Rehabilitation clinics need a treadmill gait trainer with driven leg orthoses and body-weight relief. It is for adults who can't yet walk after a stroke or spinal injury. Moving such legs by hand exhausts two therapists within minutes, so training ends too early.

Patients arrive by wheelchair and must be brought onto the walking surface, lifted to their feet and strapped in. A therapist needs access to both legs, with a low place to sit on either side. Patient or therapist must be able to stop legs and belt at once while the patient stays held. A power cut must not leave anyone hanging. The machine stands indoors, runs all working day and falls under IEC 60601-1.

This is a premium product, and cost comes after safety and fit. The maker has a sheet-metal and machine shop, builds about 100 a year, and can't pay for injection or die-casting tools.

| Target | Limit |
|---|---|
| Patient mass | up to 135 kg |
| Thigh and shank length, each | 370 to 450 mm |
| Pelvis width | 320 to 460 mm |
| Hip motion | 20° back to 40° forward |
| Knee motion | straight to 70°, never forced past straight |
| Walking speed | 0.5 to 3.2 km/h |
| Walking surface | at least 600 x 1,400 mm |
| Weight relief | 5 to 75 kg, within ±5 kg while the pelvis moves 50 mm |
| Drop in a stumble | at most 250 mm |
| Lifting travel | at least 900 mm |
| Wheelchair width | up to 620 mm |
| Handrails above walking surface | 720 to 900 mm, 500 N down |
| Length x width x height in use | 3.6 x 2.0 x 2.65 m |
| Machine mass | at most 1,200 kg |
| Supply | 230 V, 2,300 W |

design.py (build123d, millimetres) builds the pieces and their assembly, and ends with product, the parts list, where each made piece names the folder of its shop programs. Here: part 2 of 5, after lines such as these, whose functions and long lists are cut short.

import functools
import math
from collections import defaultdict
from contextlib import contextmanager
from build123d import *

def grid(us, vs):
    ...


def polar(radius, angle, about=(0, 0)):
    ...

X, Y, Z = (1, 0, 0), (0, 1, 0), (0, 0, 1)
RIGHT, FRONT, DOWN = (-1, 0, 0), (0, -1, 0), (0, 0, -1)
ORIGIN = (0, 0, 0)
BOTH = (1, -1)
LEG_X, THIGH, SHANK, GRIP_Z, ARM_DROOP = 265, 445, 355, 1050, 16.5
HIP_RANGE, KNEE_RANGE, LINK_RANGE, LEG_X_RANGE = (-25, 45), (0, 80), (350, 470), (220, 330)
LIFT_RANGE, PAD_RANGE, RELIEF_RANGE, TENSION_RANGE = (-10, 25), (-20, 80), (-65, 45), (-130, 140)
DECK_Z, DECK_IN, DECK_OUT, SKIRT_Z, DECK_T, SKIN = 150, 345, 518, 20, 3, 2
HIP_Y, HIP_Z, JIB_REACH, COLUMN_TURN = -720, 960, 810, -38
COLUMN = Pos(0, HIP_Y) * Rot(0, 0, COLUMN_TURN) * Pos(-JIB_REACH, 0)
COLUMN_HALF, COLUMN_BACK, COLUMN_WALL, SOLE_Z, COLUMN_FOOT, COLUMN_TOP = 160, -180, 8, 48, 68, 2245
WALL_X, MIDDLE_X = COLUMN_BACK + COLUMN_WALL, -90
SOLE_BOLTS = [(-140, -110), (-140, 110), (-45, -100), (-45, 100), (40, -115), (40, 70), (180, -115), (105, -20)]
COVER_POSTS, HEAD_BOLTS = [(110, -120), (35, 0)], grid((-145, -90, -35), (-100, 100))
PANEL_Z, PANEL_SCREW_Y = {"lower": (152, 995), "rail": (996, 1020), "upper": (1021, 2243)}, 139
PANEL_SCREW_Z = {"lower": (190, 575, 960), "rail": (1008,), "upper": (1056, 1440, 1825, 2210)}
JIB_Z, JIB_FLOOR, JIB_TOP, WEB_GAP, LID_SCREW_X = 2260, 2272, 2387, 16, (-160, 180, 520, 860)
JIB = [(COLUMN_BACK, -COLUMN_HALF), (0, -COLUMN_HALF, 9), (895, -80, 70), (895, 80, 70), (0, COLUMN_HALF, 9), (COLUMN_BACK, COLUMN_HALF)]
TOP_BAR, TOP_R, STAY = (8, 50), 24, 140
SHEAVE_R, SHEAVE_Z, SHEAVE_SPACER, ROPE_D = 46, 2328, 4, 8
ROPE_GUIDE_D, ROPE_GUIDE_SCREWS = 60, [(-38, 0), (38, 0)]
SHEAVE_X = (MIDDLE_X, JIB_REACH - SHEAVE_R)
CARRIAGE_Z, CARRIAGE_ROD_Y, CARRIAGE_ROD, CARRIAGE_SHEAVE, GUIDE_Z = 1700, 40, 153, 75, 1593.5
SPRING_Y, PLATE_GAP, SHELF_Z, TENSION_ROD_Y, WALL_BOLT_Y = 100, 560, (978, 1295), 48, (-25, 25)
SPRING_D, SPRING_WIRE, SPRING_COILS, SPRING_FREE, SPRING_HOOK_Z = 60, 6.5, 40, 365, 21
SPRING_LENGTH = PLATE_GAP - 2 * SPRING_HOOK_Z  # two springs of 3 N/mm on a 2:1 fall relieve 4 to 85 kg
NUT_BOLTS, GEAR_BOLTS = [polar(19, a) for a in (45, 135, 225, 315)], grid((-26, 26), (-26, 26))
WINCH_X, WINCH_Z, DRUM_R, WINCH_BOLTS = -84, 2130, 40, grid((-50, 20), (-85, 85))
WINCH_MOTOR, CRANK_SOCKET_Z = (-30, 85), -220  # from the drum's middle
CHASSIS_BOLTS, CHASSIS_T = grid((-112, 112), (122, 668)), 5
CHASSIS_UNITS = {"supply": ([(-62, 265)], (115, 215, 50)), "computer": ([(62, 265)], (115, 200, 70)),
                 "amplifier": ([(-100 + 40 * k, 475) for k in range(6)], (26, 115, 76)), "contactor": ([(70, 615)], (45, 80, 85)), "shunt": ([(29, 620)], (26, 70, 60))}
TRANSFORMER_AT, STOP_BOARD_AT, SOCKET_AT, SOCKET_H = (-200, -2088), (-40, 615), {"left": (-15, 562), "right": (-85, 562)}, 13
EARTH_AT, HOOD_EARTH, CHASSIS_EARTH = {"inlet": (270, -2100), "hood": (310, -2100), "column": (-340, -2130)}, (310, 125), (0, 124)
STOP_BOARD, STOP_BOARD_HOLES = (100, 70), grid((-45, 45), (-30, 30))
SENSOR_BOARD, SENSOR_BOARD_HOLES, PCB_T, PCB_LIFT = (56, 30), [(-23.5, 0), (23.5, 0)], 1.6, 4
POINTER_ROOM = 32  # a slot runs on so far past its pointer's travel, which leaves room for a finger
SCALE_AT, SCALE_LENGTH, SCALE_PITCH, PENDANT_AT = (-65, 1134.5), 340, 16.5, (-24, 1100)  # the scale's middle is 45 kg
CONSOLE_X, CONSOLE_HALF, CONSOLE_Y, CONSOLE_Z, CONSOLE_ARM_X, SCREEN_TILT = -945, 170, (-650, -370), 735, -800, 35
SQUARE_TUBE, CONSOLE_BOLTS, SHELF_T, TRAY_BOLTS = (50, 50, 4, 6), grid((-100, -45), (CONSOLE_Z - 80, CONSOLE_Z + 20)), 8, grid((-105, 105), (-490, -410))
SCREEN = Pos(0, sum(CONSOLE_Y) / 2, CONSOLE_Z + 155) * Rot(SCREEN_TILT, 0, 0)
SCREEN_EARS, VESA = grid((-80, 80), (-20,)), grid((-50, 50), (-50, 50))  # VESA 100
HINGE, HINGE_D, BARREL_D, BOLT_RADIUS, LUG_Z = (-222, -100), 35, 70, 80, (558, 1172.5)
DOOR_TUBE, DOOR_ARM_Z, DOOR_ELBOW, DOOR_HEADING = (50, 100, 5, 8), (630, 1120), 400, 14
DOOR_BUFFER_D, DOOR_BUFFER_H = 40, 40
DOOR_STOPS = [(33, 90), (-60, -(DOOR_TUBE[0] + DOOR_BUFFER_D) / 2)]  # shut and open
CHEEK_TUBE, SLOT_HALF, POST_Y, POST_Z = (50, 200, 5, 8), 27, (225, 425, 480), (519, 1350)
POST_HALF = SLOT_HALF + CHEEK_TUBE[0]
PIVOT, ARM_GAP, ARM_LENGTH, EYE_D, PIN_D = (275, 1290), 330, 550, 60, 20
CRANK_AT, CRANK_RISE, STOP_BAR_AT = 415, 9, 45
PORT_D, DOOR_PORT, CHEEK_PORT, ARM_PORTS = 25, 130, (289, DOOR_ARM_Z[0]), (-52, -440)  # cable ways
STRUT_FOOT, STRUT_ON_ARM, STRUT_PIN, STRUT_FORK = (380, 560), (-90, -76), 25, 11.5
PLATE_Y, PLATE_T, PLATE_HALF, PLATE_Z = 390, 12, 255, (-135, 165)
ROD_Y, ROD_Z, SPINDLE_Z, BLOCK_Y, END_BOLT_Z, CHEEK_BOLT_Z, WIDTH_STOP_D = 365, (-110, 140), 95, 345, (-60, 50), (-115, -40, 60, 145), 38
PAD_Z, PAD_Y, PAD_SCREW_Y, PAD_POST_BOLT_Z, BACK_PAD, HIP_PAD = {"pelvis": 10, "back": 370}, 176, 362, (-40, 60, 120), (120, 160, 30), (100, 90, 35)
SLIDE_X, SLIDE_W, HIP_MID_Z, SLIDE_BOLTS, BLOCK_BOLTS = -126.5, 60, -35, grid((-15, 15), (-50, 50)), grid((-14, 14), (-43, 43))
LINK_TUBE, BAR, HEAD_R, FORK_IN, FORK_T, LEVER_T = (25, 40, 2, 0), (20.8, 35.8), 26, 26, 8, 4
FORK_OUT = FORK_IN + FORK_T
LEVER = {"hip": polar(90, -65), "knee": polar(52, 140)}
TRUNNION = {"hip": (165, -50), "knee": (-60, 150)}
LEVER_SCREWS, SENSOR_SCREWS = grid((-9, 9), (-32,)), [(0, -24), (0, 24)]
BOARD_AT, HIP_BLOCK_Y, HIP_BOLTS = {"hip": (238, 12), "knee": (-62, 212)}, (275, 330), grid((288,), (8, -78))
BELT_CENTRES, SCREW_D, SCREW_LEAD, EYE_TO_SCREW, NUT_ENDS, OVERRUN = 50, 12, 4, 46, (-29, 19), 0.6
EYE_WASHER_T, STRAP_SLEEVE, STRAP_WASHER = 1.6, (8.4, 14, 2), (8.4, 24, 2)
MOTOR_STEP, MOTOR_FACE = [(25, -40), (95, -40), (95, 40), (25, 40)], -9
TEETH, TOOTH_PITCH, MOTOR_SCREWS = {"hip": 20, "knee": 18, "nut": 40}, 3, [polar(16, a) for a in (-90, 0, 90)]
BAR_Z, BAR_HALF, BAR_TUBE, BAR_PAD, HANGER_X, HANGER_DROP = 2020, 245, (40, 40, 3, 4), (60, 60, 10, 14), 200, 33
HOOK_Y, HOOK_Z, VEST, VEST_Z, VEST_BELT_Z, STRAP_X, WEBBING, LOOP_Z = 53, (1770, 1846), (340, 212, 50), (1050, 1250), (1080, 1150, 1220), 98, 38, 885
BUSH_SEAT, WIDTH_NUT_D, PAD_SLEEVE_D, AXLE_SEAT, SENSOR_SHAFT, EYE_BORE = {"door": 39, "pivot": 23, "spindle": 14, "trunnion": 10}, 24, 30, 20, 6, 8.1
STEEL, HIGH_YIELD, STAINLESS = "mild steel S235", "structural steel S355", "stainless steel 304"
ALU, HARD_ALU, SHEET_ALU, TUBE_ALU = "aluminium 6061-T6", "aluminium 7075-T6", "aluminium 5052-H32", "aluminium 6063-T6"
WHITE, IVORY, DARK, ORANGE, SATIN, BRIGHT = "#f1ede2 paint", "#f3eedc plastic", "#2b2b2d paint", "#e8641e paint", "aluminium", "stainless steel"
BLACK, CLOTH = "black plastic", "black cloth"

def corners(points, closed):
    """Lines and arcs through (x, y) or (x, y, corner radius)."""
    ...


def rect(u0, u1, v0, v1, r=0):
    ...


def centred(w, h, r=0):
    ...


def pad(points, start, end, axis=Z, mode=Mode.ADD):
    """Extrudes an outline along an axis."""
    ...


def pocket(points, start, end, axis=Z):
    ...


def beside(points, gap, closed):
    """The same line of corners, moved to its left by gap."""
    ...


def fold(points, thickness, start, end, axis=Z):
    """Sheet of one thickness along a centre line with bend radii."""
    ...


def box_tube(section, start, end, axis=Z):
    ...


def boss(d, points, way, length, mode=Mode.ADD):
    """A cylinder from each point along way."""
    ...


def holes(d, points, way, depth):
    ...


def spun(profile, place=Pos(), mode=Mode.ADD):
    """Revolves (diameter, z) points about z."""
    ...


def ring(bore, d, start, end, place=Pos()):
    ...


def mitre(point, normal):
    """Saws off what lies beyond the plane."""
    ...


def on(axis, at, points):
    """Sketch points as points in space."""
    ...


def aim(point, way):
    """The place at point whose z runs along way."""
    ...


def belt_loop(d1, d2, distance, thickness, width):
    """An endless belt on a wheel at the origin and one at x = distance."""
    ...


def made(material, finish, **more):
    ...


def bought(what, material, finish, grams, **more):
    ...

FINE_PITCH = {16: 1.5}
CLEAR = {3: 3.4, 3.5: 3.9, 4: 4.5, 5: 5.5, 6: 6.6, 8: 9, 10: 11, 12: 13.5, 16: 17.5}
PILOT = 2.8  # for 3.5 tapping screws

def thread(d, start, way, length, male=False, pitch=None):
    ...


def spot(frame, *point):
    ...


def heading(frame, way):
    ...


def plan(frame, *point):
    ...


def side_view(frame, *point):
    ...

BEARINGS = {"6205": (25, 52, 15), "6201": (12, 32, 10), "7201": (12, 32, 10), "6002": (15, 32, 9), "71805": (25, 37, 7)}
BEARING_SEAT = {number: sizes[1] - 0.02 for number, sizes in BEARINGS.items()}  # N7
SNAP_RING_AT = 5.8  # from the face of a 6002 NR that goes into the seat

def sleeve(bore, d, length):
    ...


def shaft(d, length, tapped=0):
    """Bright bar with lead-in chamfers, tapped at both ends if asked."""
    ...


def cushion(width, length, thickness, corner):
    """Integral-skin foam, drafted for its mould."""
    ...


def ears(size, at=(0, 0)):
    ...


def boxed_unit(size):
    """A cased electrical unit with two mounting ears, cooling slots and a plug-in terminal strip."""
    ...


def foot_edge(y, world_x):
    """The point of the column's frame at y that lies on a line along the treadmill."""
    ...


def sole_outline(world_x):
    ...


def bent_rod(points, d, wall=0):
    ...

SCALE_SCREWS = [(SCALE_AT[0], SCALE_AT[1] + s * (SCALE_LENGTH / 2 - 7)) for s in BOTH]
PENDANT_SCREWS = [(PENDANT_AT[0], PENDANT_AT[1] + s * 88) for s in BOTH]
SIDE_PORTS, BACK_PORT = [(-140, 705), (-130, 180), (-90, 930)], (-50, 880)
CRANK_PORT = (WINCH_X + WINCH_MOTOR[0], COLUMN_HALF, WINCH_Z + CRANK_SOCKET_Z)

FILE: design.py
@made(STEEL, WHITE)
def make_column():
    side, back = COLUMN_HALF - COLUMN_WALL / 2, COLUMN_BACK + COLUMN_WALL / 2
    with BuildPart() as column:
        fold([(0, -side), (back, -side, 14), (back, side, 14), (0, side)], COLUMN_WALL, COLUMN_FOOT, COLUMN_TOP)
        for z, (low, high) in ((CARRIAGE_Z + 7.5, RELIEF_RANGE), (CARRIAGE_Z - PLATE_GAP - 10, TENSION_RANGE)):  # the pointers' slots
            pocket(rect(MIDDLE_X - 7, MIDDLE_X + 7, z + low - POINTER_ROOM, z + high + POINTER_ROOM, 6), -COLUMN_HALF, 0, Y)
        holes(8, on(Y, -COLUMN_HALF, CONSOLE_BOLTS), Y, COLUMN_WALL)
        holes(4, on(Y, -COLUMN_HALF, SCALE_SCREWS + PENDANT_SCREWS), Y, COLUMN_WALL)
        holes(16, on(Y, -COLUMN_HALF, SIDE_PORTS), Y, COLUMN_WALL)  # M16 x 1.5 for the glands
        holes(PORT_D, on(X, COLUMN_BACK, [BACK_PORT]), X, COLUMN_WALL)
        holes(PORT_D, [CRANK_PORT], FRONT, COLUMN_WALL)  # the winch's hand crank goes in here to lower the patient without power
        holes(6, on(X, COLUMN_BACK, CHASSIS_BOLTS + [CHASSIS_EARTH]), X, COLUMN_WALL)
        holes(8, [(COLUMN_BACK, y, WINCH_Z + z) for y, z in WINCH_BOLTS], X, COLUMN_WALL)
        holes(CLEAR[10], on(X, COLUMN_BACK, grid(WALL_BOLT_Y, (SHELF_Z[0] - 10, SHELF_Z[1] + 10, GUIDE_Z + 20))), X, COLUMN_WALL)
    return column.part


@made(STEEL, WHITE)
def make_column_sole():
    with BuildPart() as sole:
        pad(sole_outline(-DECK_OUT - 2), SOLE_Z, COLUMN_FOOT)
        holes(CLEAR[16], on(Z, SOLE_Z, SOLE_BOLTS), Z, 20)
        holes(6, on(Z, SOLE_Z, COVER_POSTS), Z, 20)
    return sole.part


@made(STEEL, WHITE)
def make_column_head():
    with BuildPart() as head:
        pad(rect(COLUMN_BACK, 0, -COLUMN_HALF, COLUMN_HALF, 3), COLUMN_TOP, JIB_Z)
        holes(12, on(Z, COLUMN_TOP, HEAD_BOLTS), Z, 15)
        holes(26, on(Z, COLUMN_TOP, [(MIDDLE_X - SHEAVE_R, 0), (-60, -60)]), Z, 15)
    return head.part


@made(STEEL, WHITE)
def make_panel_strip():
    with BuildPart() as strip:
        pad(centred(8, 26), COLUMN_FOOT, COLUMN_TOP)
        holes(5, [(-4, 0, z) for zs in PANEL_SCREW_Z.values() for z in zs], X, 8)
    return strip.part


def panel(which):
    with BuildPart() as sheet:
        pad(rect(-151, 151, *PANEL_Z[which], 3), -4, 0, X)
        holes(6.5, on(X, -4, grid((-PANEL_SCREW_Y, PANEL_SCREW_Y), PANEL_SCREW_Z[which])), X, 4)
    return sheet.part


@made("acrylic", "#b9bcc2 plastic")
def make_lower_panel():
    return panel("lower")


@made("acrylic", "#b9bcc2 plastic")
def make_upper_panel():
    return panel("upper")


@made(STEEL, WHITE)
def make_panel_rail():
    return panel("rail")


@made(STEEL, WHITE)
def make_foot_cover():
    with BuildPart() as cover:
        fold([(1 - COLUMN_HALF, COLUMN_FOOT + 1), (1 - COLUMN_HALF, DECK_Z - 1, 4), (COLUMN_HALF, DECK_Z - 1)], SKIN, 1, foot_edge(10 - COLUMN_HALF, -DECK_OUT - 1)[0], X)
        mitre((*foot_edge(0, -DECK_OUT - 1), 0), (*polar(1, -COLUMN_TURN), 0))
        holes(CLEAR[6], on(Z, DECK_Z, COVER_POSTS), DOWN, SKIN)
    return cover.part


SCALE_TICKS = [((-14, SCALE_PITCH * k), (4 if k % 2 else -4, SCALE_PITCH * k)) for k in range(-8, 9)]


def scale_blank():
    with BuildPart() as strip:
        pad(centred(32, SCALE_LENGTH, 3), 0, 2)
        holes(CLEAR[4], [(0, s * (SCALE_LENGTH / 2 - 7), 0) for s in BOTH], Z, 2)
    return strip.part


@made(SHEET_ALU, SATIN)
def make_relief_scale():
    with BuildPart() as strip:
        add(scale_blank())
        for (x0, y), (x1, _) in SCALE_TICKS:  # a tick for each 5 kg
            pocket(rect(x0, x1, y - 0.15, y + 0.15), 1.7, 2)
    return strip.part


@made(STEEL, WHITE)
def make_jib_floor():
    with BuildPart() as floor:
        pad(JIB, JIB_Z, JIB_FLOOR)
        holes(CLEAR[12], on(Z, JIB_Z, HEAD_BOLTS), Z, 12)
        holes(26, on(Z, JIB_Z, [(MIDDLE_X - SHEAVE_R, 0), (-60, -60)]), Z, 12)
        holes(ROPE_GUIDE_D, [(JIB_REACH, 0, JIB_Z)], Z, 12)
        holes(4, [(JIB_REACH + x, y, JIB_Z) for x, y in ROPE_GUIDE_SCREWS], Z, 12)
    return floor.part


@made("acetal (POM)", BLACK)
def make_rope_guide():
    with BuildPart() as guide:
        spun([(16, -5), (90, -5), (92, -4), (92, 0), (ROPE_GUIDE_D - 0.5, 0), (ROPE_GUIDE_D - 0.5, 11), (ROPE_GUIDE_D - 2.5, 12), (12, 12), (ROPE_D + 1, 10.5), (ROPE_D + 1, -1.5)])
        holes(CLEAR[4], on(Z, 0, ROPE_GUIDE_SCREWS), DOWN, 5)
    return guide.part


@made(STEEL, WHITE)
def make_jib_web():
    with BuildPart() as web:
        pad(rect(-170, 880, JIB_FLOOR, JIB_TOP), -5, 5, Y)
        holes(12.2, [(x, -5, SHEAVE_Z) for x in SHEAVE_X], Y, 10)
        holes(5, [(x, 0, JIB_TOP) for x in LID_SCREW_X], DOWN, 12)
    return web.part


@made(STEEL, WHITE)
def make_jib_wall():
    """One side of the jib, up to the middle of its nose; turned over, it is the other."""
    half = (JIB_TOP - JIB_FLOOR) / 2
    with BuildPart() as wall:
        fold(beside(JIB[:3] + [(JIB[2][0], -0.25)], 1.5, False), 3, -half, half)
        holes(26, [(x, 0, 0) for x in SHEAVE_X], FRONT, COLUMN_HALF)  # a driver reaches the sheaves' bolts
    return wall.part


@made(STEEL, WHITE)
def make_jib_back():
    with BuildPart() as back:
        pad(rect(3 - COLUMN_HALF, COLUMN_HALF - 3, JIB_FLOOR, JIB_TOP), COLUMN_BACK, COLUMN_BACK + 3, X)
    return back.part


@made(STEEL, WHITE)
def make_jib_lid():
    with BuildPart() as lid:
        pad(JIB, JIB_TOP, JIB_TOP + 3)
        holes(CLEAR[5], on(Z, JIB_TOP, grid(LID_SCREW_X, (-WEB_GAP - 5, WEB_GAP + 5))), Z, 3)
    return lid.part


def top_frame_path():
    half = TOP_BAR[0] / 2
    right, rear = plan(COLUMN, COLUMN_BACK - STAY, 0)[0] - half, plan(COLUMN, -40, COLUMN_HALF + STAY)[1] + half
    front = (COLUMN * corners(JIB, True)).bounding_box().min.Y - half
    return [(-301, rear), *((x, y, TOP_R) for x, y in ((right, rear), (right, -342), (-373, front), (133, front), (133, -81), (-16, rear))), (-300, rear)]


@made(STEEL, WHITE)
def make_top_frame():
    with BuildPart() as frame:
        fold(top_frame_path(), TOP_BAR[0], -TOP_BAR[1] / 2, TOP_BAR[1] / 2)
    return frame.part


@made(STEEL, WHITE)
def make_frame_stay():
    with BuildPart() as stay:
        pad(centred(8, 40), 0, STAY + 20, X)
        mitre((STAY, 0, 0), (*polar(1, -COLUMN_TURN), 0))
    return stay.part


@made("acetal (POM)", "white plastic")
def make_sheave():
    """Its rib is caught between two bearings."""
    rib, face, seat = SHEAVE_SPACER / 2, WEB_GAP - SHEAVE_SPACER, BEARINGS["6201"][1] - 0.08
    half = [(2 * SHEAVE_R - ROPE_D, 4.5, 4.5), (104, 4.5), (104, face - 1), (102, face), (33, face), (seat, face - 0.5), (seat, rib), (27, rib)]
    with BuildPart() as sheave:
        spun(half + [(d, -z, *r) for d, z, *r in reversed(half)])
    return sheave.part


@bought("spacer sleeve 12.2 x 17 x 4", "steel", "zinc steel", 3)
def make_sheave_spacer():
    return sleeve(12.2, 17, SHEAVE_SPACER)


@bought("load pin 12 x 70 with M12 end, 5 kN, with bridge amplifier in its head, 24 V in, 0 to 10 V out", STAINLESS, BRIGHT, 95, threads=[thread(12, (0, 0, -70), Z, 22, True)])
def make_load_pin():
    with BuildPart() as pin:
        spun([(0, -70), (11, -70), (12, -69.5), (12, 0), (22, 0), (22, 18), (8, 18), (8, 24), (0, 24)])
    return pin.part


@made(STEEL, "zinc steel")
def make_carriage_plate():
    with BuildPart() as plate:
        pad(centred(70, 244, 10), 0, 15)
        holes(CLEAR[8], [(0, s * CARRIAGE_ROD_Y, 0) for s in BOTH], Z, 15)
        holes(8, [(0, s * SPRING_Y, 0) for s in BOTH], Z, 15)
        holes(6, [(0, -122, 7.5)], Y, 12)
    return plate.part


@made(STEEL, "zinc steel")
def make_carriage_cheek():
    with BuildPart() as cheek:
        pad([(-30, 15), (30, 15), (16, 95, 12), (-16, 95, 12)], -5, 5, Y)
        holes(12.2, [(0, -5, CARRIAGE_SHEAVE)], Y, 10)
    return cheek.part


@made("hardened shaft steel", "bright steel")
def make_carriage_rod():
    return shaft(PIN_D, CARRIAGE_ROD, 8)


@made(STEEL, "zinc steel")
def make_carriage_stop():
    with BuildPart() as plate:
        pad(centred(40, 120, 10), -12, 0)
        holes(CLEAR[8], [(0, s * CARRIAGE_ROD_Y, 0) for s in BOTH], DOWN, 12)
    return plate.part


@made(ALU, SATIN)
def make_guide_block():
    back = WALL_X - MIDDLE_X
    with BuildPart() as block:
        pad([(back, -62), (24, -62, 20), (24, 62, 20), (back, 62)], 0, 40)
        holes(BUSH_SEAT["pivot"], [(0, s * CARRIAGE_ROD_Y, 0) for s in BOTH], Z, 40)
        holes(10, [(back, y, 20) for y in WALL_BOLT_Y], X, 28)
    return block.part


@made(ALU, SATIN)
def make_tension_shelf():
    back = WALL_X - MIDDLE_X
    with BuildPart() as shelf:
        pad([(back, -68), (40, -68, 15), (40, 68, 15), (back, 68)], -20, 0)
        holes(BEARING_SEAT["6201"], [ORIGIN], DOWN, BEARINGS["6201"][2])
        holes(27, [ORIGIN], DOWN, 20)
        holes(CLEAR[8], [(0, s * TENSION_ROD_Y, 0) for s in BOTH], DOWN, 20)
        holes(5, on(Z, 0, GEAR_BOLTS), DOWN, 20)
        holes(10, [(back, y, -10) for y in WALL_BOLT_Y], X, 28)
    return shelf.part


@made("hardened shaft steel", "bright steel")
def make_tension_rod():
    return shaft(PIN_D, SHELF_Z[1] - SHELF_Z[0], 8)


@made(ALU, SATIN)
def make_spring_plate():
    with BuildPart() as plate:
        pad(centred(70, 244, 10), -20, 0)
        holes(28.4, [ORIGIN], DOWN, 20)
        holes(BUSH_SEAT["pivot"], [(0, s * TENSION_ROD_Y, 0) for s in BOTH], DOWN, 20)
        holes(8, [(0, s * SPRING_Y, 0) for s in BOTH], DOWN, 20)
        holes(5, on(Z, 0, NUT_BOLTS), DOWN, 20)
        holes(6, [(0, -122, -10)], Y, 12)
    return plate.part


TENSION_SCREW = "ball screw and nut 16 x 5, thread 317 long, 13.5 kN"


@bought(TENSION_SCREW, "bearing steel", "bright steel", 760)
def make_tension_screw():
    length = SHELF_Z[1] - SHELF_Z[0]
    with BuildPart() as screw:
        spun([(0, -45), (12, -45), (12, 0), (16, 0), (16, length), (12, length), (12, length + 10), (0, length + 10)])
        pocket(rect(5, 7, -6, 6), -45, -20)  # driving flat
    return screw.part


@bought(TENSION_SCREW, "bearing steel", "grey steel", 190)
def make_tension_nut():
    with BuildPart() as nut:
        spun([(16.1, -32), (28, -32), (28, 0), (48, 0), (48, 10), (16.1, 10)])
        holes(CLEAR[5], on(Z, 0, NUT_BOLTS), Z, 10)
    return nut.part


TENSION_MOTOR = "planetary gear motor 48 V 100 W, 12:1, 3 N m, with brake, encoder and hollow output"


@bought(TENSION_MOTOR, "steel", "black paint", 1900)
def make_tension_motor():
    with BuildPart() as motor:
        pad(centred(66, 66, 6), -8, 0)
        spun([(0, -8), (60, -8), (60, -60), (56, -60), (56, -175, 4), (0, -175)])
        holes(22.2, [ORIGIN], DOWN, 30)
        holes(CLEAR[5], on(Z, 0, GEAR_BOLTS), DOWN, 8)
    return motor.part


@bought(TENSION_MOTOR, "steel", "bright steel", 70)
def make_tension_motor_hub():
    with BuildPart() as hub:
        ring(12.04, 22, -29.9, -1)
        pad(rect(5.02, 7, -5, 5), -29.9, -1)
    return hub.part


@made("spring steel", "zinc steel")
def make_relief_spring():
    return sleeve(SPRING_D - 2 * SPRING_WIRE, SPRING_D, SPRING_LENGTH)


@bought("spring anchor eye M8", "steel", "zinc steel", 35, threads=[thread(8, ORIGIN, DOWN, 13, True)])
def make_spring_eye():
    with BuildPart() as eye:
        spun([(0, -13), (8, -13), (8, 0), (18, 0), (16, 6), (0, 6)])
        with Locations(aim((0, 0, 17), X)):
            Torus(11, 3.5)
    return eye.part


WINCH = "rope winch with self-locking worm gear motor 48 V 200 W, 2 kN, with brake, limit switches and crank socket"


@bought(WINCH, "steel", "grey paint", 12000)
def make_winch():
    back = WALL_X - WINCH_X
    with BuildPart() as winch:
        pad(rect(-70, 122, -100, 100, 8), back, back + 8, X)
        pad([(back, -60), (54, -60, 20), (54, 60, 40), (back, 60)], 47, 122, Y)
        pad([(back, -45), (25, -25, 15), (25, 25, 15), (back, 45)], -60, -47, Y)
        boss(72, [(*WINCH_MOTOR, -60)], DOWN, 180)
        boss(20, [(*WINCH_MOTOR, CRANK_SOCKET_Z)], Y, 39)
        pocket([polar(10 / math.sqrt(3), 60 * k, (WINCH_MOTOR[0], CRANK_SOCKET_Z)) for k in range(6)], 108, 124, Y)  # the hand crank's socket
        holes(20.2, [(0, -58, 0)], Y, 130)
        holes(CLEAR[8], on(X, back, WINCH_BOLTS), X, 8)
    return winch.part


@bought(WINCH, "steel", "zinc steel", 2200)
def make_winch_drum():
    core = 2 * DRUM_R - ROPE_D
    with BuildPart() as drum:
        spun([(0, -57.9), (20, -57.9), (20, -45), (92, -45), (92, -41), (core, -41), (core, 41), (92, 41), (92, 45), (20, 45), (20, 71.9), (0, 71.9)], aim(ORIGIN, Y))
    return drum.part


@made(SHEET_ALU, SATIN)
def make_chassis_plate():
    with BuildPart() as plate:
        pad(rect(-124, 124, 110, 680, 6), 0, CHASSIS_T)
        holes(CLEAR[6], on(Z, 0, CHASSIS_BOLTS + [CHASSIS_EARTH]), Z, CHASSIS_T)
        holes(4, on(Z, 0, [p for ats, size in CHASSIS_UNITS.values() for at in ats for p in ears(size, at)]), Z, CHASSIS_T)
        holes(3, [(STOP_BOARD_AT[0] + x, STOP_BOARD_AT[1] + y, 0) for x, y in STOP_BOARD_HOLES], Z, CHASSIS_T)
        holes(3, [(at[0] + x, at[1], 0) for at in SOCKET_AT.values() for x, _ in SENSOR_BOARD_HOLES], Z, CHASSIS_T)
    return plate.part


@bought("medical power supply 230 V in, 48 V 21 A and 24 V 5 A out", "aluminium", SATIN, 1900)
def make_power_supply():
    return boxed_unit(CHASSIS_UNITS["supply"][1])


@bought("fanless real-time computer 24 V 30 W with CAN, analogue inputs and a 24 V digital output", "aluminium", "black paint", 1800)
def make_computer():
    return boxed_unit(CHASSIS_UNITS["computer"][1])


@bought("servo amplifier 48 V, 10 A, 30 A peak, with encoder input and brake output", "aluminium", "#27456b paint", 260)
def make_servo_amplifier():
    return boxed_unit(CHASSIS_UNITS["amplifier"][1])


@bought("safety contactor 48 V DC 40 A, coil 24 V 3 W", "PA6", "grey plastic", 480)
def make_contactor():
    return boxed_unit(CHASSIS_UNITS["contactor"][1])


@bought("shunt regulator for a 48 V bus with its braking resistor, 25 W, 300 W peak", "aluminium", SATIN, 180)
def make_shunt_regulator():  # it takes what the braking legs feed back, from 54 V
    return boxed_unit(CHASSIS_UNITS["shunt"][1])


@bought("keyed hybrid socket with its plug, 4 poles 48 V 20 A and 16 signal poles", "PA6", BLACK, 18)
def make_leg_socket():
    with BuildPart() as socket:
        pad(centred(56, 14, 3), 0, 2)
        pad(centred(36, 14, 2), 2, SOCKET_H)
        holes(CLEAR[3], on(Z, 0, SENSOR_BOARD_HOLES), Z, 2)
    return socket.part


def circuit_board(size, fixing):
    with BuildPart() as board:
        pad(centred(*size), 0, PCB_T)
        holes(3.2, on(Z, 0, fixing), Z, PCB_T)
    return board.part


@made("FR4", "green")
def make_stop_board():
    return circuit_board(STOP_BOARD, STOP_BOARD_HOLES)


@made("FR4", "green")
def make_sensor_board():
    return circuit_board(SENSOR_BOARD, SENSOR_BOARD_HOLES)


@bought("spacer sleeve 3.2 x 6 x 4", "PA6", "white plastic", 0.1)
def make_board_spacer():
    return sleeve(3.2, 6, PCB_LIFT)


@bought("hoist pendant 24 V, four buttons, with holder", "ABS", "#d9d9d6 plastic", 220)
def make_pendant():
    with BuildPart() as pendant:
        pad(centred(30, 192, 8), 0, 2)
        pad(centred(44, 160, 16), 2, 28)
        boss(16, on(Z, 28, grid((-10, 10), (20, 50))), Z, 2)
        holes(CLEAR[4], [(0, s * 88, 0) for s in BOTH], Z, 2)
    return pendant.part


# ---------------------------------------------------------------- console
@made(STEEL, WHITE)
def make_console_flange():
    with BuildPart() as flange:
        pad(rect(-118, -27, CONSOLE_Z - 97, CONSOLE_Z + 37, 8), -COLUMN_HALF - 10, -COLUMN_HALF, Y)
        holes(CLEAR[8], on(Y, -COLUMN_HALF, CONSOLE_BOLTS), FRONT, 10)
    return flange.part


@made(STEEL, WHITE)
def make_console_arm():
    with BuildPart() as arm:
        box_tube(SQUARE_TUBE, -545, -250, Y)
        mitre(spot(COLUMN, 0, -COLUMN_HALF - 10) - Vector(CONSOLE_ARM_X, 0), heading(COLUMN, Y))
    return arm.part


@made(STEEL, WHITE)
def make_console_shelf():
    with BuildPart() as shelf:
        pad(rect(8 - CONSOLE_HALF, CONSOLE_HALF - 8, -565, -390, 12), -SHELF_T, 0)
        holes(8, on(Z, 0, TRAY_BOLTS), DOWN, SHELF_T)
    return shelf.part


@made(STEEL, WHITE)
def make_console_tray():
    side, (front, rear) = CONSOLE_HALF - 1, CONSOLE_Y
    with BuildPart() as tray:
        fold([(-side, 1100), (-side, CONSOLE_Z + 1, 4), (side, CONSOLE_Z + 1, 4), (side, 1100)], SKIN, front, rear, Y)
        mitre(spot(SCREEN, 0, 0, -2), heading(SCREEN, Z))
        holes(CLEAR[8], on(Z, CONSOLE_Z, TRAY_BOLTS), Z, SKIN)
        holes(CLEAR[4], [(s * 120, front + 66, CONSOLE_Z) for s in BOTH], Z, SKIN)
        holes(CLEAR[3.5], [spot(SCREEN, -CONSOLE_HALF, y, z) for y, z in SCREEN_EARS], X, 2 * CONSOLE_HALF)
    return tray.part


@made(STEEL, WHITE)
def make_console_fascia():
    with BuildPart() as fascia:
        pad(rect(-CONSOLE_HALF, CONSOLE_HALF, CONSOLE_Z, CONSOLE_Z + 45, 5), -SKIN, 0, Y)
    return fascia.part


@made(STEEL, WHITE)
def make_screen_carrier():
    side = CONSOLE_HALF - SKIN - 1
    with BuildPart() as carrier:
        fold([(-side, -32), (-side, -1, 4), (side, -1, 4), (side, -32)], SKIN, -100, 100, Y)
        holes(CLEAR[4], on(Z, 0, VESA), DOWN, SKIN)
        holes(40, [ORIGIN], DOWN, SKIN)
        holes(PILOT, on(X, -CONSOLE_HALF, SCREEN_EARS), X, 2 * CONSOLE_HALF)
    return carrier.part


TOUCHSCREEN = "medical touchscreen computer 15 inch, 24 V 40 W, VESA 100"


@bought(TOUCHSCREEN, "ABS", IVORY, 4200, threads=[thread(4, p, Z, 10) for p in on(Z, 0, VESA)])
def make_touchscreen():
    with BuildPart() as case:
        pad(centred(2 * CONSOLE_HALF, 290, 10), 0, 40)
        pocket(centred(304, 232), 36, 40)
        holes(4, on(Z, 0, VESA), Z, 10)
    return case.part


@bought(TOUCHSCREEN, "glass", "#4c5690 paint", 400)
def make_touchscreen_glass():
    with BuildPart() as glass:
        pad(centred(302, 230), 36, 38)
    return glass.part


@bought("sealed compact keyboard, USB 5 V", "ABS", "#d9d9d6 plastic", 550, threads=[thread(4, (s * 120, 0, 0), Z, 10) for s in BOTH])
def make_keyboard():
    with BuildPart() as keyboard:
        pad(centred(300, 120, 6), 0, 18)
        holes(4, [(s * 120, 0, 0) for s in BOTH], Z, 10)
        for row in range(5):
            pad(rect(-140, 140, -52 + 21 * row, -35 + 21 * row, 2), 18, 21)
    return keyboard.part


# ---------------------------------------------------------------- cross bar and harness
@made(STEEL, "black paint")
def make_cross_bar():
    with BuildPart() as bar:
        box_tube(BAR_TUBE, -BAR_HALF, BAR_HALF, X)
        holes(CLEAR[10], [(0, 0, -30)], Z, 60)
        holes(CLEAR[8], [(s * HANGER_X, 0, -30) for s in BOTH], Z, 60)
    return bar.part


@made("foam", "#17181a rubber")
def make_cross_bar_pad():
    with BuildPart() as foam:
        box_tube(BAR_PAD, -BAR_HALF, BAR_HALF, X)
        holes(25, [(x, 0, -40) for x in (-HANGER_X, 0, HANGER_X)], Z, 80)
    return foam.part


@made("foam", "#17181a rubber")
def make_cross_bar_end():
    with BuildPart() as foam:
        pad(centred(*BAR_PAD[:2], BAR_PAD[3]), 0, 8, X)
    return foam.part


@bought("swivel eye bolt M10 x 52, 4 kN", "steel", "zinc steel", 90, threads=[thread(10, ORIGIN, DOWN, 52, True)])
def make_rope_eye():
    with BuildPart() as eye:
        spun([(0, -52), (10, -52), (10, 0), (22, 0), (20, 14), (0, 14)])
        with Locations(aim((0, 0, 28), Y)):
            Torus(14, 4)
    return eye.part


@bought("webbing eye nut M8 with a 52 slot, 4 kN", "steel", "black paint", 85, threads=[thread(8, ORIGIN, Z, 18)])
def make_hanger_eye():
    with BuildPart() as eye:
        boss(20, [ORIGIN], Z, 20)
        pad(rect(-33, 33, 11, HANGER_DROP + 5, 4), -5, 5, Y)
        pocket(rect(-26, 26, 21, 50), -5, 5, Y)
        boss(8, [(-26, 0, HANGER_DROP)], X, 52)
        holes(8, [ORIGIN], Z, 18)
    return eye.part


@made("fabric", CLOTH)
def make_hanger_strap():
    pin, r = BAR_Z - BAR_TUBE[1] / 2 - HANGER_DROP, 5
    spread = math.atan2(HOOK_Y, pin - HOOK_Z[1]) - math.asin(r / math.hypot(HOOK_Y, pin - HOOK_Z[1]))
    y, end = HOOK_Y + 20 * math.tan(spread), HOOK_Z[1] - 20
    with BuildPart() as strap:
        fold([(-y, end), (0, pin + r / math.sin(spread), r), (y, end)], 2, -25, 25, X)
        for s in BOTH:
            way = Vector(0, s * math.cos(spread), math.sin(spread))
            holes(8, [Vector(0, s * HOOK_Y, HOOK_Z[1]) - way * 2], way, 4)
    return strap.part


@bought("oval screw-gate carabiner 8 x 84, 22 kN", STAINLESS, BRIGHT, 75)
def make_carabiner():
    return bent_rod([(0, -38), (16, -38, 15.9), (16, 38, 15.9), (-16, 38, 15.9), (-16, -38, 15.9), (-0.02, -38)], 8)


def shoulder_strap(s):
    inside, half = VEST[1] / 2 - 3, WEBBING / 2
    with BuildPart() as strap:
        fold([(inside, VEST_Z[1] - 100), (inside, VEST_Z[1] + 10, 20), (HOOK_Y - 2, HOOK_Z[0] + 20)], 2, -300, 300, X)
        edge = [(STRAP_X, 1000), (STRAP_X, VEST_Z[1] + 20), (HANGER_X, HOOK_Z[0] - 30), (HANGER_X, 1900)]
        pad([(s * (x - half), z) for x, z in edge] + [(s * (x + half), z) for x, z in edge[::-1]], 0, 200, Y, Mode.INTERSECT)
        holes(8, [(s * HANGER_X, 0, HOOK_Z[0])], Y, 80)
    return strap.part


@made("fabric", CLOTH)
def make_left_shoulder_strap():
    return shoulder_strap(1)


@made("fabric", CLOTH)
def make_right_shoulder_strap():
    return shoulder_strap(-1)


def girth(more, gap):
    w, d, r = VEST[0] / 2 + more, VEST[1] / 2 + more, VEST[2] + more
    return [(gap / 2, -d), (w, -d, r), (w, d, r), (-w, d, r), (-w, -d, r), (-gap / 2, -d)]


@made("fabric", CLOTH)
def make_vest():  # cloth and padding are one layer
    with BuildPart() as vest:
        fold(girth(0, 40), 4, *VEST_Z)
    return vest.part


@made("fabric", "#1f1f21 fabric")
def make_vest_belt():
    with BuildPart() as belt:
        fold(girth(3, 44), 2, -WEBBING / 2, WEBBING / 2)
    return belt.part


@bought("side release buckle 38 with two webbing locks", "acetal (POM)", "#2a2a2c plastic", 18)
def make_buckle():
    with BuildPart() as buckle:
        pad(centred(72, 46, 6), -3, 9)
        holes(20, [(0, s * 27, -3) for s in BOTH], Z, 12)
        for s in BOTH:  # the locks that grip the webbing
            pocket(rect(s * 27, s * 31, -19.5, 19.5), -1, 9)
            pocket(rect(s * 21, s * 37, -19.2, 19.2), -1.9, -0.1)
    return buckle.part


@made("fabric", CLOTH)
def make_leg_loop():
    inside = VEST[1] / 2 - 4
    with BuildPart() as loop:
        fold([(-inside, VEST_Z[0] + 60), (-inside, LOOP_Z, 90), (inside, LOOP_Z, 90), (inside, VEST_Z[0] + 60)], 4, -25, 25, X)
    return loop.part


# ---------------------------------------------------------------- door and parallelogram
DOOR = COLUMN * Pos(*HINGE)  # y runs along the short arms
ELBOW_TURN = 90 + COLUMN_TURN - DOOR_HEADING
ELBOW = DOOR * Pos(0, DOOR_ELBOW) * Rot(0, 0, -ELBOW_TURN)
UPPER_ARM = Pos(0, *PIVOT) * Rot(ARM_DROOP, 0, 0)  # -y runs to the front pivot
LOWER_ARM = Pos(0, 0, -ARM_GAP) * UPPER_ARM
CRANK = polar(CRANK_AT, 180 - CRANK_RISE)
CRANK_FALL, CRANK_NOSE = math.degrees(math.atan2(CRANK[1], ARM_LENGTH + CRANK[0])), math.dist(CRANK, (-ARM_LENGTH, 0))
PELVIS = Pos(0, HIP_Y, HIP_Z)
FRONT_PIVOTS = [side_view(PELVIS.inverse() * arm, 0, -ARM_LENGTH, 0) for arm in (LOWER_ARM, UPPER_ARM)]
BARREL_FLAT, EYE_FLAT = 24.5, 16.5
ARM_STOPS = [side_view(UPPER_ARM * Rot(-CRANK_RISE - end, 0, 0), 0, -STOP_BAR_AT, s * 33) for end, s in zip(LIFT_RANGE, (-1, 1))]
STRUT_HEAD = side_view(LOWER_ARM, 0, *STRUT_ON_ARM)


@made(STEEL, WHITE)
def make_hinge_lug():
    wall = COLUMN_BACK - HINGE[0]
    with BuildPart() as lug:
        pad([(wall, -40), (wall, 108), (-22, 108, 20), (-76, -36, 40), (-76, -61, 14), (20, -61, 20)], 0, 20)
        holes(HINGE_D + 0.05, [ORIGIN], Z, 20)
        holes(16, [(0, BOLT_RADIUS, 0)], Z, 20)  # M16 x 1.5
        holes(10, on(Z, 0, DOOR_STOPS), Z, 20)
    return lug.part


def welding_eye(bore, d, length, flat):
    """A bushed eye with a flat toward +y for its tube."""
    half = length / 2
    with BuildPart() as eye:
        spun([(bore + 1, -half), (d - 2, -half), (d, 1 - half), (d, half - 1), (d - 2, half), (bore + 1, half), (bore, half - 0.5), (bore, 0.5 - half)])
        mitre((0, flat, 0), Y)
    return eye.part


@made(STEEL, WHITE)
def make_door_barrel():
    return welding_eye(BUSH_SEAT["door"], BARREL_D, DOOR_TUBE[1], BARREL_FLAT)


@made("steel C45", "bright steel")
def make_door_shaft():
    return shaft(HINGE_D, LUG_Z[1] + 20 - LUG_Z[0], 8)


@made(STAINLESS, BRIGHT)
def make_shaft_cap():
    return sleeve(CLEAR[8], 48, 4)


@bought("polyurethane buffer 40 x 40, 90 Shore A, bonded on a steel sleeve 10.2 x 20", "TPU", "black rubber", 115)
def make_door_buffer():  # the open door comes to rest on it
    return sleeve(10.2, DOOR_BUFFER_D, DOOR_BUFFER_H)


INDEX_BOLT = "index bolt M16 x 1.5, pin 10, stroke 12, 10 kN in shear, spring loaded, with rest position"


@bought(INDEX_BOLT, "steel", "blackened steel", 70, threads=[thread(16, ORIGIN, DOWN, 20, True, FINE_PITCH[16])])
def make_door_lock():
    with BuildPart() as body:
        spun([(10.05, -20), (16, -20), (16, 0), (24, 0), (24, 24), (10.05, 24), (10.05, 20), (14, 20), (14, 4), (10.05, 4)])
    return body.part


@bought(INDEX_BOLT, "steel", BLACK, 45)
def make_door_lock_pin():
    with BuildPart() as pin:
        spun([(0, -31), (8, -31), (10, -30), (10, 4), (13.8, 4), (13.8, 8), (10, 8), (10, 25), (18, 25), (18, 36), (33, 42, 2), (33, 52, 4), (0, 52)])
    return pin.part


@made(STEEL, WHITE)
def make_door_short_arm():
    with BuildPart() as arm:
        box_tube(DOOR_TUBE, BARREL_FLAT, DOOR_ELBOW + 30, Y)
        mitre((0, DOOR_ELBOW, 0), (*polar(1, 90 - ELBOW_TURN / 2), 0))
        holes(10.2, [(0, BOLT_RADIUS, 0)], Z, 60)
        holes(PORT_D, [(0, DOOR_PORT, 0)], Z, 60)
    return arm.part


@made(STEEL, WHITE)
def make_door_long_arm():
    length = (-POST_HALF - ELBOW.position.X) / math.cos(math.radians(DOOR_HEADING))
    with BuildPart() as arm:
        box_tube(DOOR_TUBE, -30, length + 30, Y)
        mitre(ORIGIN, (*polar(1, ELBOW_TURN / 2 - 90), 0))
        mitre((0, length, 0), (*polar(1, 90 - DOOR_HEADING), 0))
    return arm.part


@made(STEEL, WHITE)
def make_post_cheek():
    middle = (POST_Y[0] + POST_Y[1]) / 2
    with BuildPart() as cheek:
        box_tube(CHEEK_TUBE, *POST_Z)
        holes(PORT_D, [(-25, CHEEK_PORT[0] - middle, CHEEK_PORT[1])], X, 50)
        holes(PIN_D, [(-25, PIVOT[0] - middle, z) for z in (PIVOT[1], PIVOT[1] - ARM_GAP)], X, 50)
        holes(10.2, [(-25, y - middle, z) for y, z in (STRUT_FOOT, *ARM_STOPS)], X, 50)
    return cheek.part


def post_outline():
    return [(POST_HALF, POST_Y[0], 8), (POST_HALF, POST_Y[2], 51), (-POST_HALF, POST_Y[2], 51), (-POST_HALF, POST_Y[0], 8)]


@made(STEEL, WHITE)
def make_post_cap():
    with BuildPart() as cap:
        pad(post_outline() + [(-SLOT_HALF, POST_Y[0], 8), (-SLOT_HALF, 400, 6), (SLOT_HALF, 400, 6), (SLOT_HALF, POST_Y[0], 8)], 0, 6)
    return cap.part


@made(STEEL, WHITE)
def make_post_back():
    side, rear = POST_HALF - 1, POST_Y[2] - 1
    with BuildPart() as back:
        fold([(side, POST_Y[1] - 2.5), (side, rear, 50), (-side, rear, 50), (-side, POST_Y[1] - 2.5)], SKIN, *POST_Z)
    return back.part


@made(STEEL, WHITE)
def make_post_filler():
    with BuildPart() as filler:
        pad(rect(-SLOT_HALF, SLOT_HALF, 1020, 1204), 0, 3, Y)
    return filler.part


@made(STEEL, "blackened steel")
def make_arm_stop():
    return sleeve(10.2, 16, 2 * SLOT_HALF - 0.2)


@made(STEEL, WHITE)
def make_arm_eye():
    return welding_eye(BUSH_SEAT["pivot"], EYE_D, SQUARE_TUBE[0], EYE_FLAT)


@made(STEEL, WHITE)
def make_lower_arm():
    with BuildPart() as arm:
        box_tube(SQUARE_TUBE, EYE_FLAT - ARM_LENGTH, -EYE_FLAT, Y)
        holes(PORT_D, [(0, y, 0) for y in ARM_PORTS], DOWN, 30)
    return arm.part


@made(STEEL, WHITE)
def make_upper_arm():
    with BuildPart() as arm:
        box_tube(SQUARE_TUBE, -CRANK_AT - 30, -EYE_FLAT, Y)
        mitre((0, -CRANK_AT, 0), (0, *polar(1, 180 + (CRANK_RISE + CRANK_FALL) / 2)))
        holes(6.5, [(0, -300, 0)], DOWN, 30)  # vent
    return arm.part


@made(STEEL, WHITE)
def make_upper_arm_nose():
    with BuildPart() as nose:
        box_tube(SQUARE_TUBE, EYE_FLAT, CRANK_NOSE + 30, Y)
        mitre((0, CRANK_NOSE, 0), (0, *polar(1, -(CRANK_RISE + CRANK_FALL) / 2)))
    return nose.part


@made(STEEL, WHITE)
def make_strut_lug():
    root = -STRUT_ON_ARM[1] - SQUARE_TUBE[1] / 2
    with BuildPart() as lug:
        pad([(-30, root), (-14, -14, 10), (14, -14, 10), (20, root)], -2, 2, X)
        holes(10.2, [(-2, 0, 0)], X, 4)
    return lug.part


def pivot_pin(length):
    with BuildPart() as pin:
        spun([(0, 3), (29, 3), (30, 2.5), (30, 0), (PIN_D - 0.03, 0), (PIN_D - 0.03, 1 - length), (PIN_D - 2, -length), (0, -length)])
        holes(8, [(0, 0, -length)], Z, 16)
    return pin.part


@made("stainless steel 303", BRIGHT)
def make_rear_pin():
    return pivot_pin(2 * POST_HALF)


@made("stainless steel 303", BRIGHT)
def make_front_pin():
    return pivot_pin(2 * (SLOT_HALF + PLATE_T))


@made(STAINLESS, BRIGHT)
def make_pin_cap():
    return sleeve(CLEAR[8], 30, 4)


GAS_SPRING = "balancing gas spring 2100 N, rod 14, tube 28, 438 between its eyes, stroke 150"


@bought(GAS_SPRING, STEEL, "black paint", 330)
def make_gas_spring_tube():
    with BuildPart() as tube:
        spun([(0, 28), (28, 28), (28, 240), (14.1, 240), (14.1, 50), (0, 50)])
        pad([(-10, 30), (-10, -10, 9), (10, -10, 9), (10, 30)], -7, 7, X)
        holes(10.1, [(-7, 0, 0)], X, 14)
    return tube.part


@bought(GAS_SPRING, "steel C35", "chrome", 290)
def make_gas_spring_rod():
    with BuildPart() as rod:
        boss(14, [(0, 0, -28)], DOWN, 210)
        pad([(-10, -30), (-10, 10, 9), (10, 10, 9), (10, -30)], -7.1, 7.1, X)
        holes(10.1, [(-8, 0, 0)], X, 16)
    return rod.part


@bought("spacer sleeve 10.2 x 16 x 19.5", "steel", "zinc steel", 18)
def make_strut_spacer():
    return sleeve(10.2, 16, 19.5)


@bought("shoulder screw ISO 7379 10 x 25, M8", "steel", "blackened steel", 29, threads=[thread(8, ORIGIN, DOWN, 13, True)])
def make_strut_pin():  # the gas spring's eye turns on its greased shoulder
    with BuildPart() as screw:
        spun([(0, -13), (8, -13), (8, 0), (10, 0), (10, STRUT_PIN), (16, STRUT_PIN), (16, STRUT_PIN + 7), (0, STRUT_PIN + 7)])
        pocket([polar(2.9, 60 * k) for k in range(6)], STRUT_PIN + 3, STRUT_PIN + 7)
    return screw.part


@bought("ISO7089 M10", "steel", "zinc steel", 4)
def make_strut_washer():
    return sleeve(10.5, 20, STRUT_PIN - 2 * STRUT_FORK)


# ---------------------------------------------------------------- pelvis frame
END_X, CHEEK_X = PLATE_HALF - 10, SLOT_HALF + PLATE_T / 2
PLATE_BACK = PLATE_Y + PLATE_T

@made(ALU, SATIN)
def make_back_plate():
    with BuildPart() as plate:
        pad(rect(-PLATE_HALF, PLATE_HALF, *PLATE_Z, 6), PLATE_Y, PLATE_BACK, Y)
        for s in BOTH:
            pocket(rect(s * 70, s * 205, -80, 115, 22), PLATE_Y, PLATE_BACK, Y)
        holes(CLEAR[8], on(Y, PLATE_Y, grid((-END_X, END_X), END_BOLT_Z) + grid((0,), PAD_POST_BOLT_Z)), Y, PLATE_T)
        holes(CLEAR[6], on(Y, PLATE_Y, grid((-CHEEK_X, CHEEK_X), CHEEK_BOLT_Z)), Y, PLATE_T)
        holes(38, [(0, PLATE_Y, PAD_Z["pelvis"])], Y, PLATE_T)
    return plate.part


@made(ALU, WHITE)
def make_carrier_cheek():
    (y, low), (_, high) = FRONT_PIVOTS
    with BuildPart() as cheek:
        pad([(PLATE_BACK, low - 35), (y + 35, low - 35, 25), (y + 35, high + 35, 25), (PLATE_BACK, high + 35)], -PLATE_T / 2, PLATE_T / 2, X)
        holes(PIN_D, on(X, -PLATE_T / 2, FRONT_PIVOTS), X, PLATE_T)
        holes(6, [(0, PLATE_BACK, z) for z in CHEEK_BOLT_Z], Y, 18)
    return cheek.part


@made(ALU, SATIN)
def make_end_block():
    low, high = PLATE_Z
    with BuildPart() as block:
        pad([(PLATE_Y, low), (PLATE_Y, high), (BLOCK_Y + 12, high), (BLOCK_Y + 5, high - 7), (BLOCK_Y + 5, low + 7), (BLOCK_Y + 12, low)], -10, 10, X)
        holes(PIN_D + 0.03, [(-10, ROD_Y, z) for z in ROD_Z], X, 20)
        holes(BUSH_SEAT["spindle"], [(-10, ROD_Y, SPINDLE_Z)], X, 20)
        holes(8, [(0, PLATE_Y, z) for z in END_BOLT_Z], FRONT, 23)
        holes(6, [(0, ROD_Y, high)], DOWN, 20)
        holes(6, [(0, ROD_Y, low)], Z, 20)
    return block.part


@made("hardened shaft steel", "bright steel")
def make_width_rod():
    return shaft(PIN_D, 2 * PLATE_HALF)


@made(ALU, "#55575a paint")
def make_width_slide():
    half = SLIDE_W / 2
    with BuildPart() as slide:
        pad(rect(BLOCK_Y, PLATE_Y - 5, ROD_Z[0] - 22, ROD_Z[1] + 22, 8), -half, half, X)
        holes(BUSH_SEAT["pivot"], [(-half, ROD_Y, z) for z in ROD_Z], X, SLIDE_W)
        holes(WIDTH_NUT_D, [(-half, ROD_Y, SPINDLE_Z)], X, SLIDE_W)
        holes(6, [(0, BLOCK_Y, SPINDLE_Z)], Y, 12)
        holes(8, [(x, BLOCK_Y, HIP_MID_Z + z) for x, z in SLIDE_BOLTS], Y, 20)
    return slide.part


@made(ALU, SATIN)
def make_width_stop():
    half = LEG_X_RANGE[0] + SLIDE_X - SLIDE_W / 2 - 1.5
    with BuildPart() as stop:
        ring(PIN_D + 0.2, WIDTH_STOP_D, -half, half)
        holes(6, [ORIGIN], RIGHT, 20)
    return stop.part


WIDTH_SCREW = "lead screw Tr16 x 4, right and left hand, with two bronze nuts"


@bought(WIDTH_SCREW, "steel C45", "bright steel", 780)
def make_width_spindle():
    shoulder = PLATE_HALF - 21.1
    with BuildPart() as spindle:
        spun([(0, -PLATE_HALF - 50), (12, -PLATE_HALF - 50), (12, -shoulder), (16, -shoulder), (16, shoulder), (12, shoulder), (12, PLATE_HALF), (0, PLATE_HALF)])
    return spindle.part


@bought(WIDTH_SCREW, "bronze", "bronze", 85)
def make_left_width_nut():
    return sleeve(16.1, WIDTH_NUT_D, 40)


@bought(WIDTH_SCREW, "bronze", "bronze", 85)
def make_right_width_nut():
    return sleeve(16.1, WIDTH_NUT_D, 40)


@bought("spoked hand wheel 100 with handle, bore 12, M6 set screw hole", "PA6", BLACK, 140, threads=[thread(6, (6, 0, 9), X, 8)])
def make_hand_wheel():
    with BuildPart() as wheel:
        spun([(0, 22), (12.04, 22), (12.04, 0), (28, 0), (28, 30, 3), (0, 30)])
        spun(rect(72, 100, 18, 32, 6))
        pad(centred(12, 84), 22, 28)
        spun([(0, 25), (10, 25), (10, 36), (16, 50), (16, 78, 5), (0, 78)], Pos(0, 43))
        holes(6, [(0, 0, 9)], X, 14)
    return wheel.part


@made(ALU, SATIN)
def make_pad_post():
    waist = FRONT_PIVOTS[1][1] + 40
    with BuildPart() as post:
        pad([(-25, -60), (25, -60), (25, waist, 8), (45, waist + 25, 8), (45, 495, 15), (-45, 495, 15), (-45, waist + 25, 8), (-25, waist, 8)], PLATE_BACK, PLATE_BACK + 20, Y)
        holes(PAD_SLEEVE_D, [(0, PLATE_BACK, z) for z in PAD_Z.values()], Y, 20)
        holes(8, [(0, PLATE_BACK, z) for z in PAD_POST_BOLT_Z], Y, 20)
    return post.part


@made("stainless steel 303", BRIGHT)
def make_pad_sleeve():
    with BuildPart() as guide:
        spun([(20.1, -20), (PAD_SLEEVE_D - 1, -20), (PAD_SLEEVE_D + 0.05, -19), (PAD_SLEEVE_D + 0.05, 0), (36, 0), (36, 49), (34, 50), (21.1, 50), (20.1, 49.5)])
        holes(6, [(0, 0, PLATE_BACK - PAD_SCREW_Y)], RIGHT, 20)
    return guide.part


@made(ALU, SATIN)
def make_pad_rod():
    screw = PAD_SCREW_Y - PAD_Y
    with BuildPart() as rod:
        add(shaft(PIN_D, 290, 8))
        pocket(rect(-11, -8, -8, 8), screw - PAD_RANGE[1] - 3, screw - PAD_RANGE[0] + 3)  # the clamp screw's flat, whose ends are the stops
    return rod.part


@made(SHEET_ALU, "black paint")
def make_pad_plate():
    with BuildPart() as plate:
        pad(centred(*BACK_PAD[:2], 26), 0, 6)
        holes(CLEAR[8], [ORIGIN], Z, 6)
    return plate.part


@made("foam", "#17181a rubber")
def make_back_cushion():
    return cushion(*BACK_PAD, 26)


@made(ALU, "#55575a paint")
def make_hip_carrier():
    with BuildPart() as plate:
        pad(rect(SLIDE_X - SLIDE_W / 2, FORK_IN + 4, -68, 68, 10), HIP_BLOCK_Y[1], BLOCK_Y, Y)
        holes(CLEAR[8], on(Y, BLOCK_Y, [(SLIDE_X + x, z) for x, z in SLIDE_BOLTS] + BLOCK_BOLTS), FRONT, 15)
    return plate.part


# ---------------------------------------------------------------- the actuator of hips and knees: z runs from the trunnion to the rod end
def pulley_d(which):
    """Over the tips of an HTD 3M pulley."""
    return TEETH[which] * TOOTH_PITCH / math.pi - 0.76


@made(ALU, SATIN)
def make_nut_housing():
    with BuildPart() as housing:
        pad([(-25, -25, 8), (BELT_CENTRES + 22, -25, 20), (BELT_CENTRES + 22, 25, 20), (-25, 25, 8)], -15, 15)
        pocket(MOTOR_STEP, MOTOR_FACE, 15)
        holes(33, [(0, 0, -15)], Z, 30)
        for s in BOTH:
            holes(BEARING_SEAT["71805"], [(0, 0, s * 15)], (0, 0, -s), BEARINGS["71805"][2])
        pocket(rect(BELT_CENTRES - 7.55, BELT_CENTRES + 7.75, -7.55, 7.55, 7.5), -15, MOTOR_FACE)  # longer than wide, so that the motor can draw the hip's belt taut
        holes(CLEAR[3], [(BELT_CENTRES + x, y, -15) for x, y in MOTOR_SCREWS], Z, 6)
        holes(6, [(0, -25, 0)], Y, 50)
    return housing.part


LEG_SCREW = "ball screw 12 x 4 made to its stroke, 8.8 kN, with driven nut, wipers and a solid stop with a soft ring in its face at each end"


@bought(LEG_SCREW, "bearing steel", "grey steel", 110, threads=[thread(20, (0, 0, -14), DOWN, 15, True, 1)])
def make_ball_nut():
    tail, nose = NUT_ENDS
    with BuildPart() as nut:
        spun([(SCREW_D + 0.06, tail), (20, tail), (20, -14), (25, -14), (25, 15), (28.6, 15), (28.6, nose), (SCREW_D + 0.06, nose)])
    return nut.part


def ball_screw(joint, swing, short_gap=OVERRUN):
    """Its solid stops meet the nut just beyond the joint's range, or at its very end where the knee comes straight. Their soft rings are drawn squeezed flush."""
    lengths = sorted(math.dist(TRUNNION[joint], side_view(Rot(angle, 0, 0), 0, *LEVER[joint])) for angle in swing)
    nose, tail = round(NUT_ENDS[1] - lengths[0] + short_gap, 1), round(NUT_ENDS[0] - lengths[1] - OVERRUN, 1)
    with BuildPart() as screw:
        spun([(0, tail - 7), (16, tail - 7), (18, tail - 6), (18, tail), (SCREW_D, tail), (SCREW_D, nose), (18, nose), (18, -EYE_TO_SCREW),
              (8, -EYE_TO_SCREW), (8, 9 - EYE_TO_SCREW), (0, 9 - EYE_TO_SCREW)])
    return screw.part


@bought(LEG_SCREW, "bearing steel", "bright steel", 170, threads=[thread(8, (0, 0, -EYE_TO_SCREW), Z, 9, True)])
def make_hip_ball_screw():
    return ball_screw("hip", [-end for end in HIP_RANGE])


@bought(LEG_SCREW, "bearing steel", "bright steel", 160, threads=[thread(8, (0, 0, -EYE_TO_SCREW), Z, 9, True)])
def make_knee_ball_screw():
    return ball_screw("knee", KNEE_RANGE, 0)  # it is shortest when straight


@bought("in-line force sensor 5 kN, M8, strain gauge bridge 5 V", STAINLESS, BRIGHT, 60, threads=[thread(8, (0, 0, -EYE_TO_SCREW), Z, 11), thread(8, (0, 0, -22), DOWN, 11)])
def make_force_sensor():
    with BuildPart() as sensor:
        spun([(8, -EYE_TO_SCREW), (16, -EYE_TO_SCREW), (24, -41), (24, -27), (16, -22), (8, -22), (8, -33), (0, -33), (0, -35), (8, -35)])
    return sensor.part


@bought("rod end 8 mm, male M8", "steel", "zinc steel", 35, threads=[thread(8, (0, 0, -22), DOWN, 9, True)])
def make_rod_end():
    with BuildPart() as end:
        spun([(0, -31), (8, -31), (8, -22), (13, -22), (13, -18), (8, -18), (8, -9), (0, -9)])
        spun([(EYE_BORE, -6), (11, -6), (14, -4.5), (24, -4.5), (24, 4.5), (14, 4.5), (11, 6), (EYE_BORE, 6)], aim(ORIGIN, Y))
    return end.part


def toothed_pulley(which, bore, hub):
    d = pulley_d(which)
    with BuildPart() as pulley:
        ring(bore, d, -28, -18)
        holes(1.9, [(*polar(d / 2 - 0.3, 360 * k / TEETH[which]), -28) for k in range(TEETH[which])], Z, 10)
        for z in (-29, -18):
            ring(bore, d + 4, z, z + 1)
        ring(bore, *hub)
        if which != "nut":
            holes(3, [(0, 0, -32)], X, 8)
        else:
            holes(4, [(0, 0, -23)], RIGHT, d)
    return pulley.part


@bought("timing pulley HTD 3M, 40 teeth, 9 mm belt, bore M20 x 1 with an M4 locking hole", "aluminium", SATIN, 30,
        threads=[thread(20, (0, 0, -15), DOWN, 14, False, 1), thread(4, (-10, 0, -23), RIGHT, 7)])
def make_nut_pulley():
    return toothed_pulley("nut", 20, (28.6, -17, -15))


@bought("narrow toothed pulley HTD 3M, 18 teeth, for a 6 mm shaft with M3 set screw", "aluminium", SATIN, 10, threads=[thread(3, (3, 0, -32), X, 4.5)])
def make_knee_motor_pulley():
    return toothed_pulley("knee", 6.02, (15, -35, -29))


@bought("narrow toothed pulley HTD 3M, 20 teeth, for a 6 mm shaft with M3 set screw", "aluminium", SATIN, 12, threads=[thread(3, (3, 0, -32), X, 4.5)])
def make_hip_motor_pulley():
    return toothed_pulley("hip", 6.02, (15, -35, -29))


def toothed_belt(joint):
    with BuildPart() as belt:
        belt_loop(pulley_d("nut"), pulley_d(joint), BELT_CENTRES, 1.2, 9)
    return belt.part


@bought("timing belt round-tooth 3 mm, 9 wide, endless, 189 long, 63 teeth", "rubber", "black rubber", 4, flexible=True)
def make_knee_toothed_belt():
    return toothed_belt("knee")


@bought("timing belt round-tooth 3 mm, 9 wide, endless, 192 long, 64 teeth", "rubber", "black rubber", 4, flexible=True)
def make_hip_toothed_belt():
    return toothed_belt("hip")


LEG_MOTOR = "ironless DC motor 40 x 71, 48 V 150 W, 0.18 N m, with 500-line encoder"


@bought(LEG_MOTOR, "steel", "black paint", 490, threads=[thread(3, (x, y, -9), Z, 6) for x, y in MOTOR_SCREWS])
def make_leg_motor():
    with BuildPart() as motor:
        spun([(6.1, -11), (15, -11), (15, -9), (40, -9), (40, 62), (32, 62), (32, 78, 2), (0, 78), (0, 55), (6.1, 55)])
        holes(3, on(Z, -9, MOTOR_SCREWS), Z, 6)
    return motor.part


@bought(LEG_MOTOR, "steel", "bright steel", 20)
def make_leg_motor_rotor():
    with BuildPart() as rotor:
        spun([(0, -35), (5, -35), (6, -34.5), (6, 54.9), (0, 54.9)])
    return rotor.part


@bought("shoulder screw ISO 7379 8 x 10, M6", "steel", "blackened steel", 11, threads=[thread(6, ORIGIN, DOWN, 8, True)])
def make_trunnion_screw():
    with BuildPart() as screw:
        spun([(0, -8), (6, -8), (6, 0), (8, 0), (8, 10), (13, 10), (13, 15), (0, 15)])
        pocket([polar(2.3, 60 * k) for k in range(6)], 12, 15)
    return screw.part


@made(STAINLESS, BRIGHT)
def make_eye_spacer():
    return sleeve(8.2, 12, BAR[0] / 2 - 6)


@bought("ISO7089 M8", "steel", "zinc steel", 2)
def make_eye_washer():  # it centres the rod end's bolt between the knee plates
    return sleeve(8.4, 16, EYE_WASHER_T)


# ---------------------------------------------------------------- legs
@made("stainless steel 303", BRIGHT)
def make_joint_axle():
    seat, collar, journal = FORK_IN + SNAP_RING_AT - BEARINGS["6002"][2], BAR[0] / 2 + LEVER_T, BEARINGS["6002"][0] + 0.01
    with BuildPart() as axle:
        spun([(0, -FORK_OUT), (14, -FORK_OUT), (journal, 0.5 - FORK_OUT), (journal, -seat), (19, -seat), (AXLE_SEAT + 0.05, 1 - seat), (AXLE_SEAT + 0.05, collar), (24, collar), (24, seat - 2),
              (19, seat - 2), (19, seat), (journal, seat), (journal, FORK_OUT - 0.5), (14, FORK_OUT), (0, FORK_OUT)])
        holes(SENSOR_SHAFT, [(0, 0, FORK_OUT)], DOWN, 12)
    return axle.part


ANGLE_SENSOR = "conductive plastic potentiometer 5 kOhm 5 V, flange mount, knurled 6 mm shaft"


@bought(ANGLE_SENSOR, "PA6", BLACK, 20)
def make_angle_sensor():
    with BuildPart() as case:
        pad(centred(12, 60, 5), 0, 3)
        boss(36, [ORIGIN], Z, 12)
        holes(30, [ORIGIN], Z, 1)
        holes(6.1, [ORIGIN], Z, 9)
        holes(CLEAR[4], on(Z, 0, SENSOR_SCREWS), Z, 3)
    return case.part


@bought(ANGLE_SENSOR, "steel", "bright steel", 4)
def make_angle_sensor_shaft():
    with BuildPart() as spindle:
        spun([(0, -8), (SENSOR_SHAFT - 1, -8), (SENSOR_SHAFT, -7.5), (SENSOR_SHAFT, 8.9), (0, 8.9)])
    return spindle.part
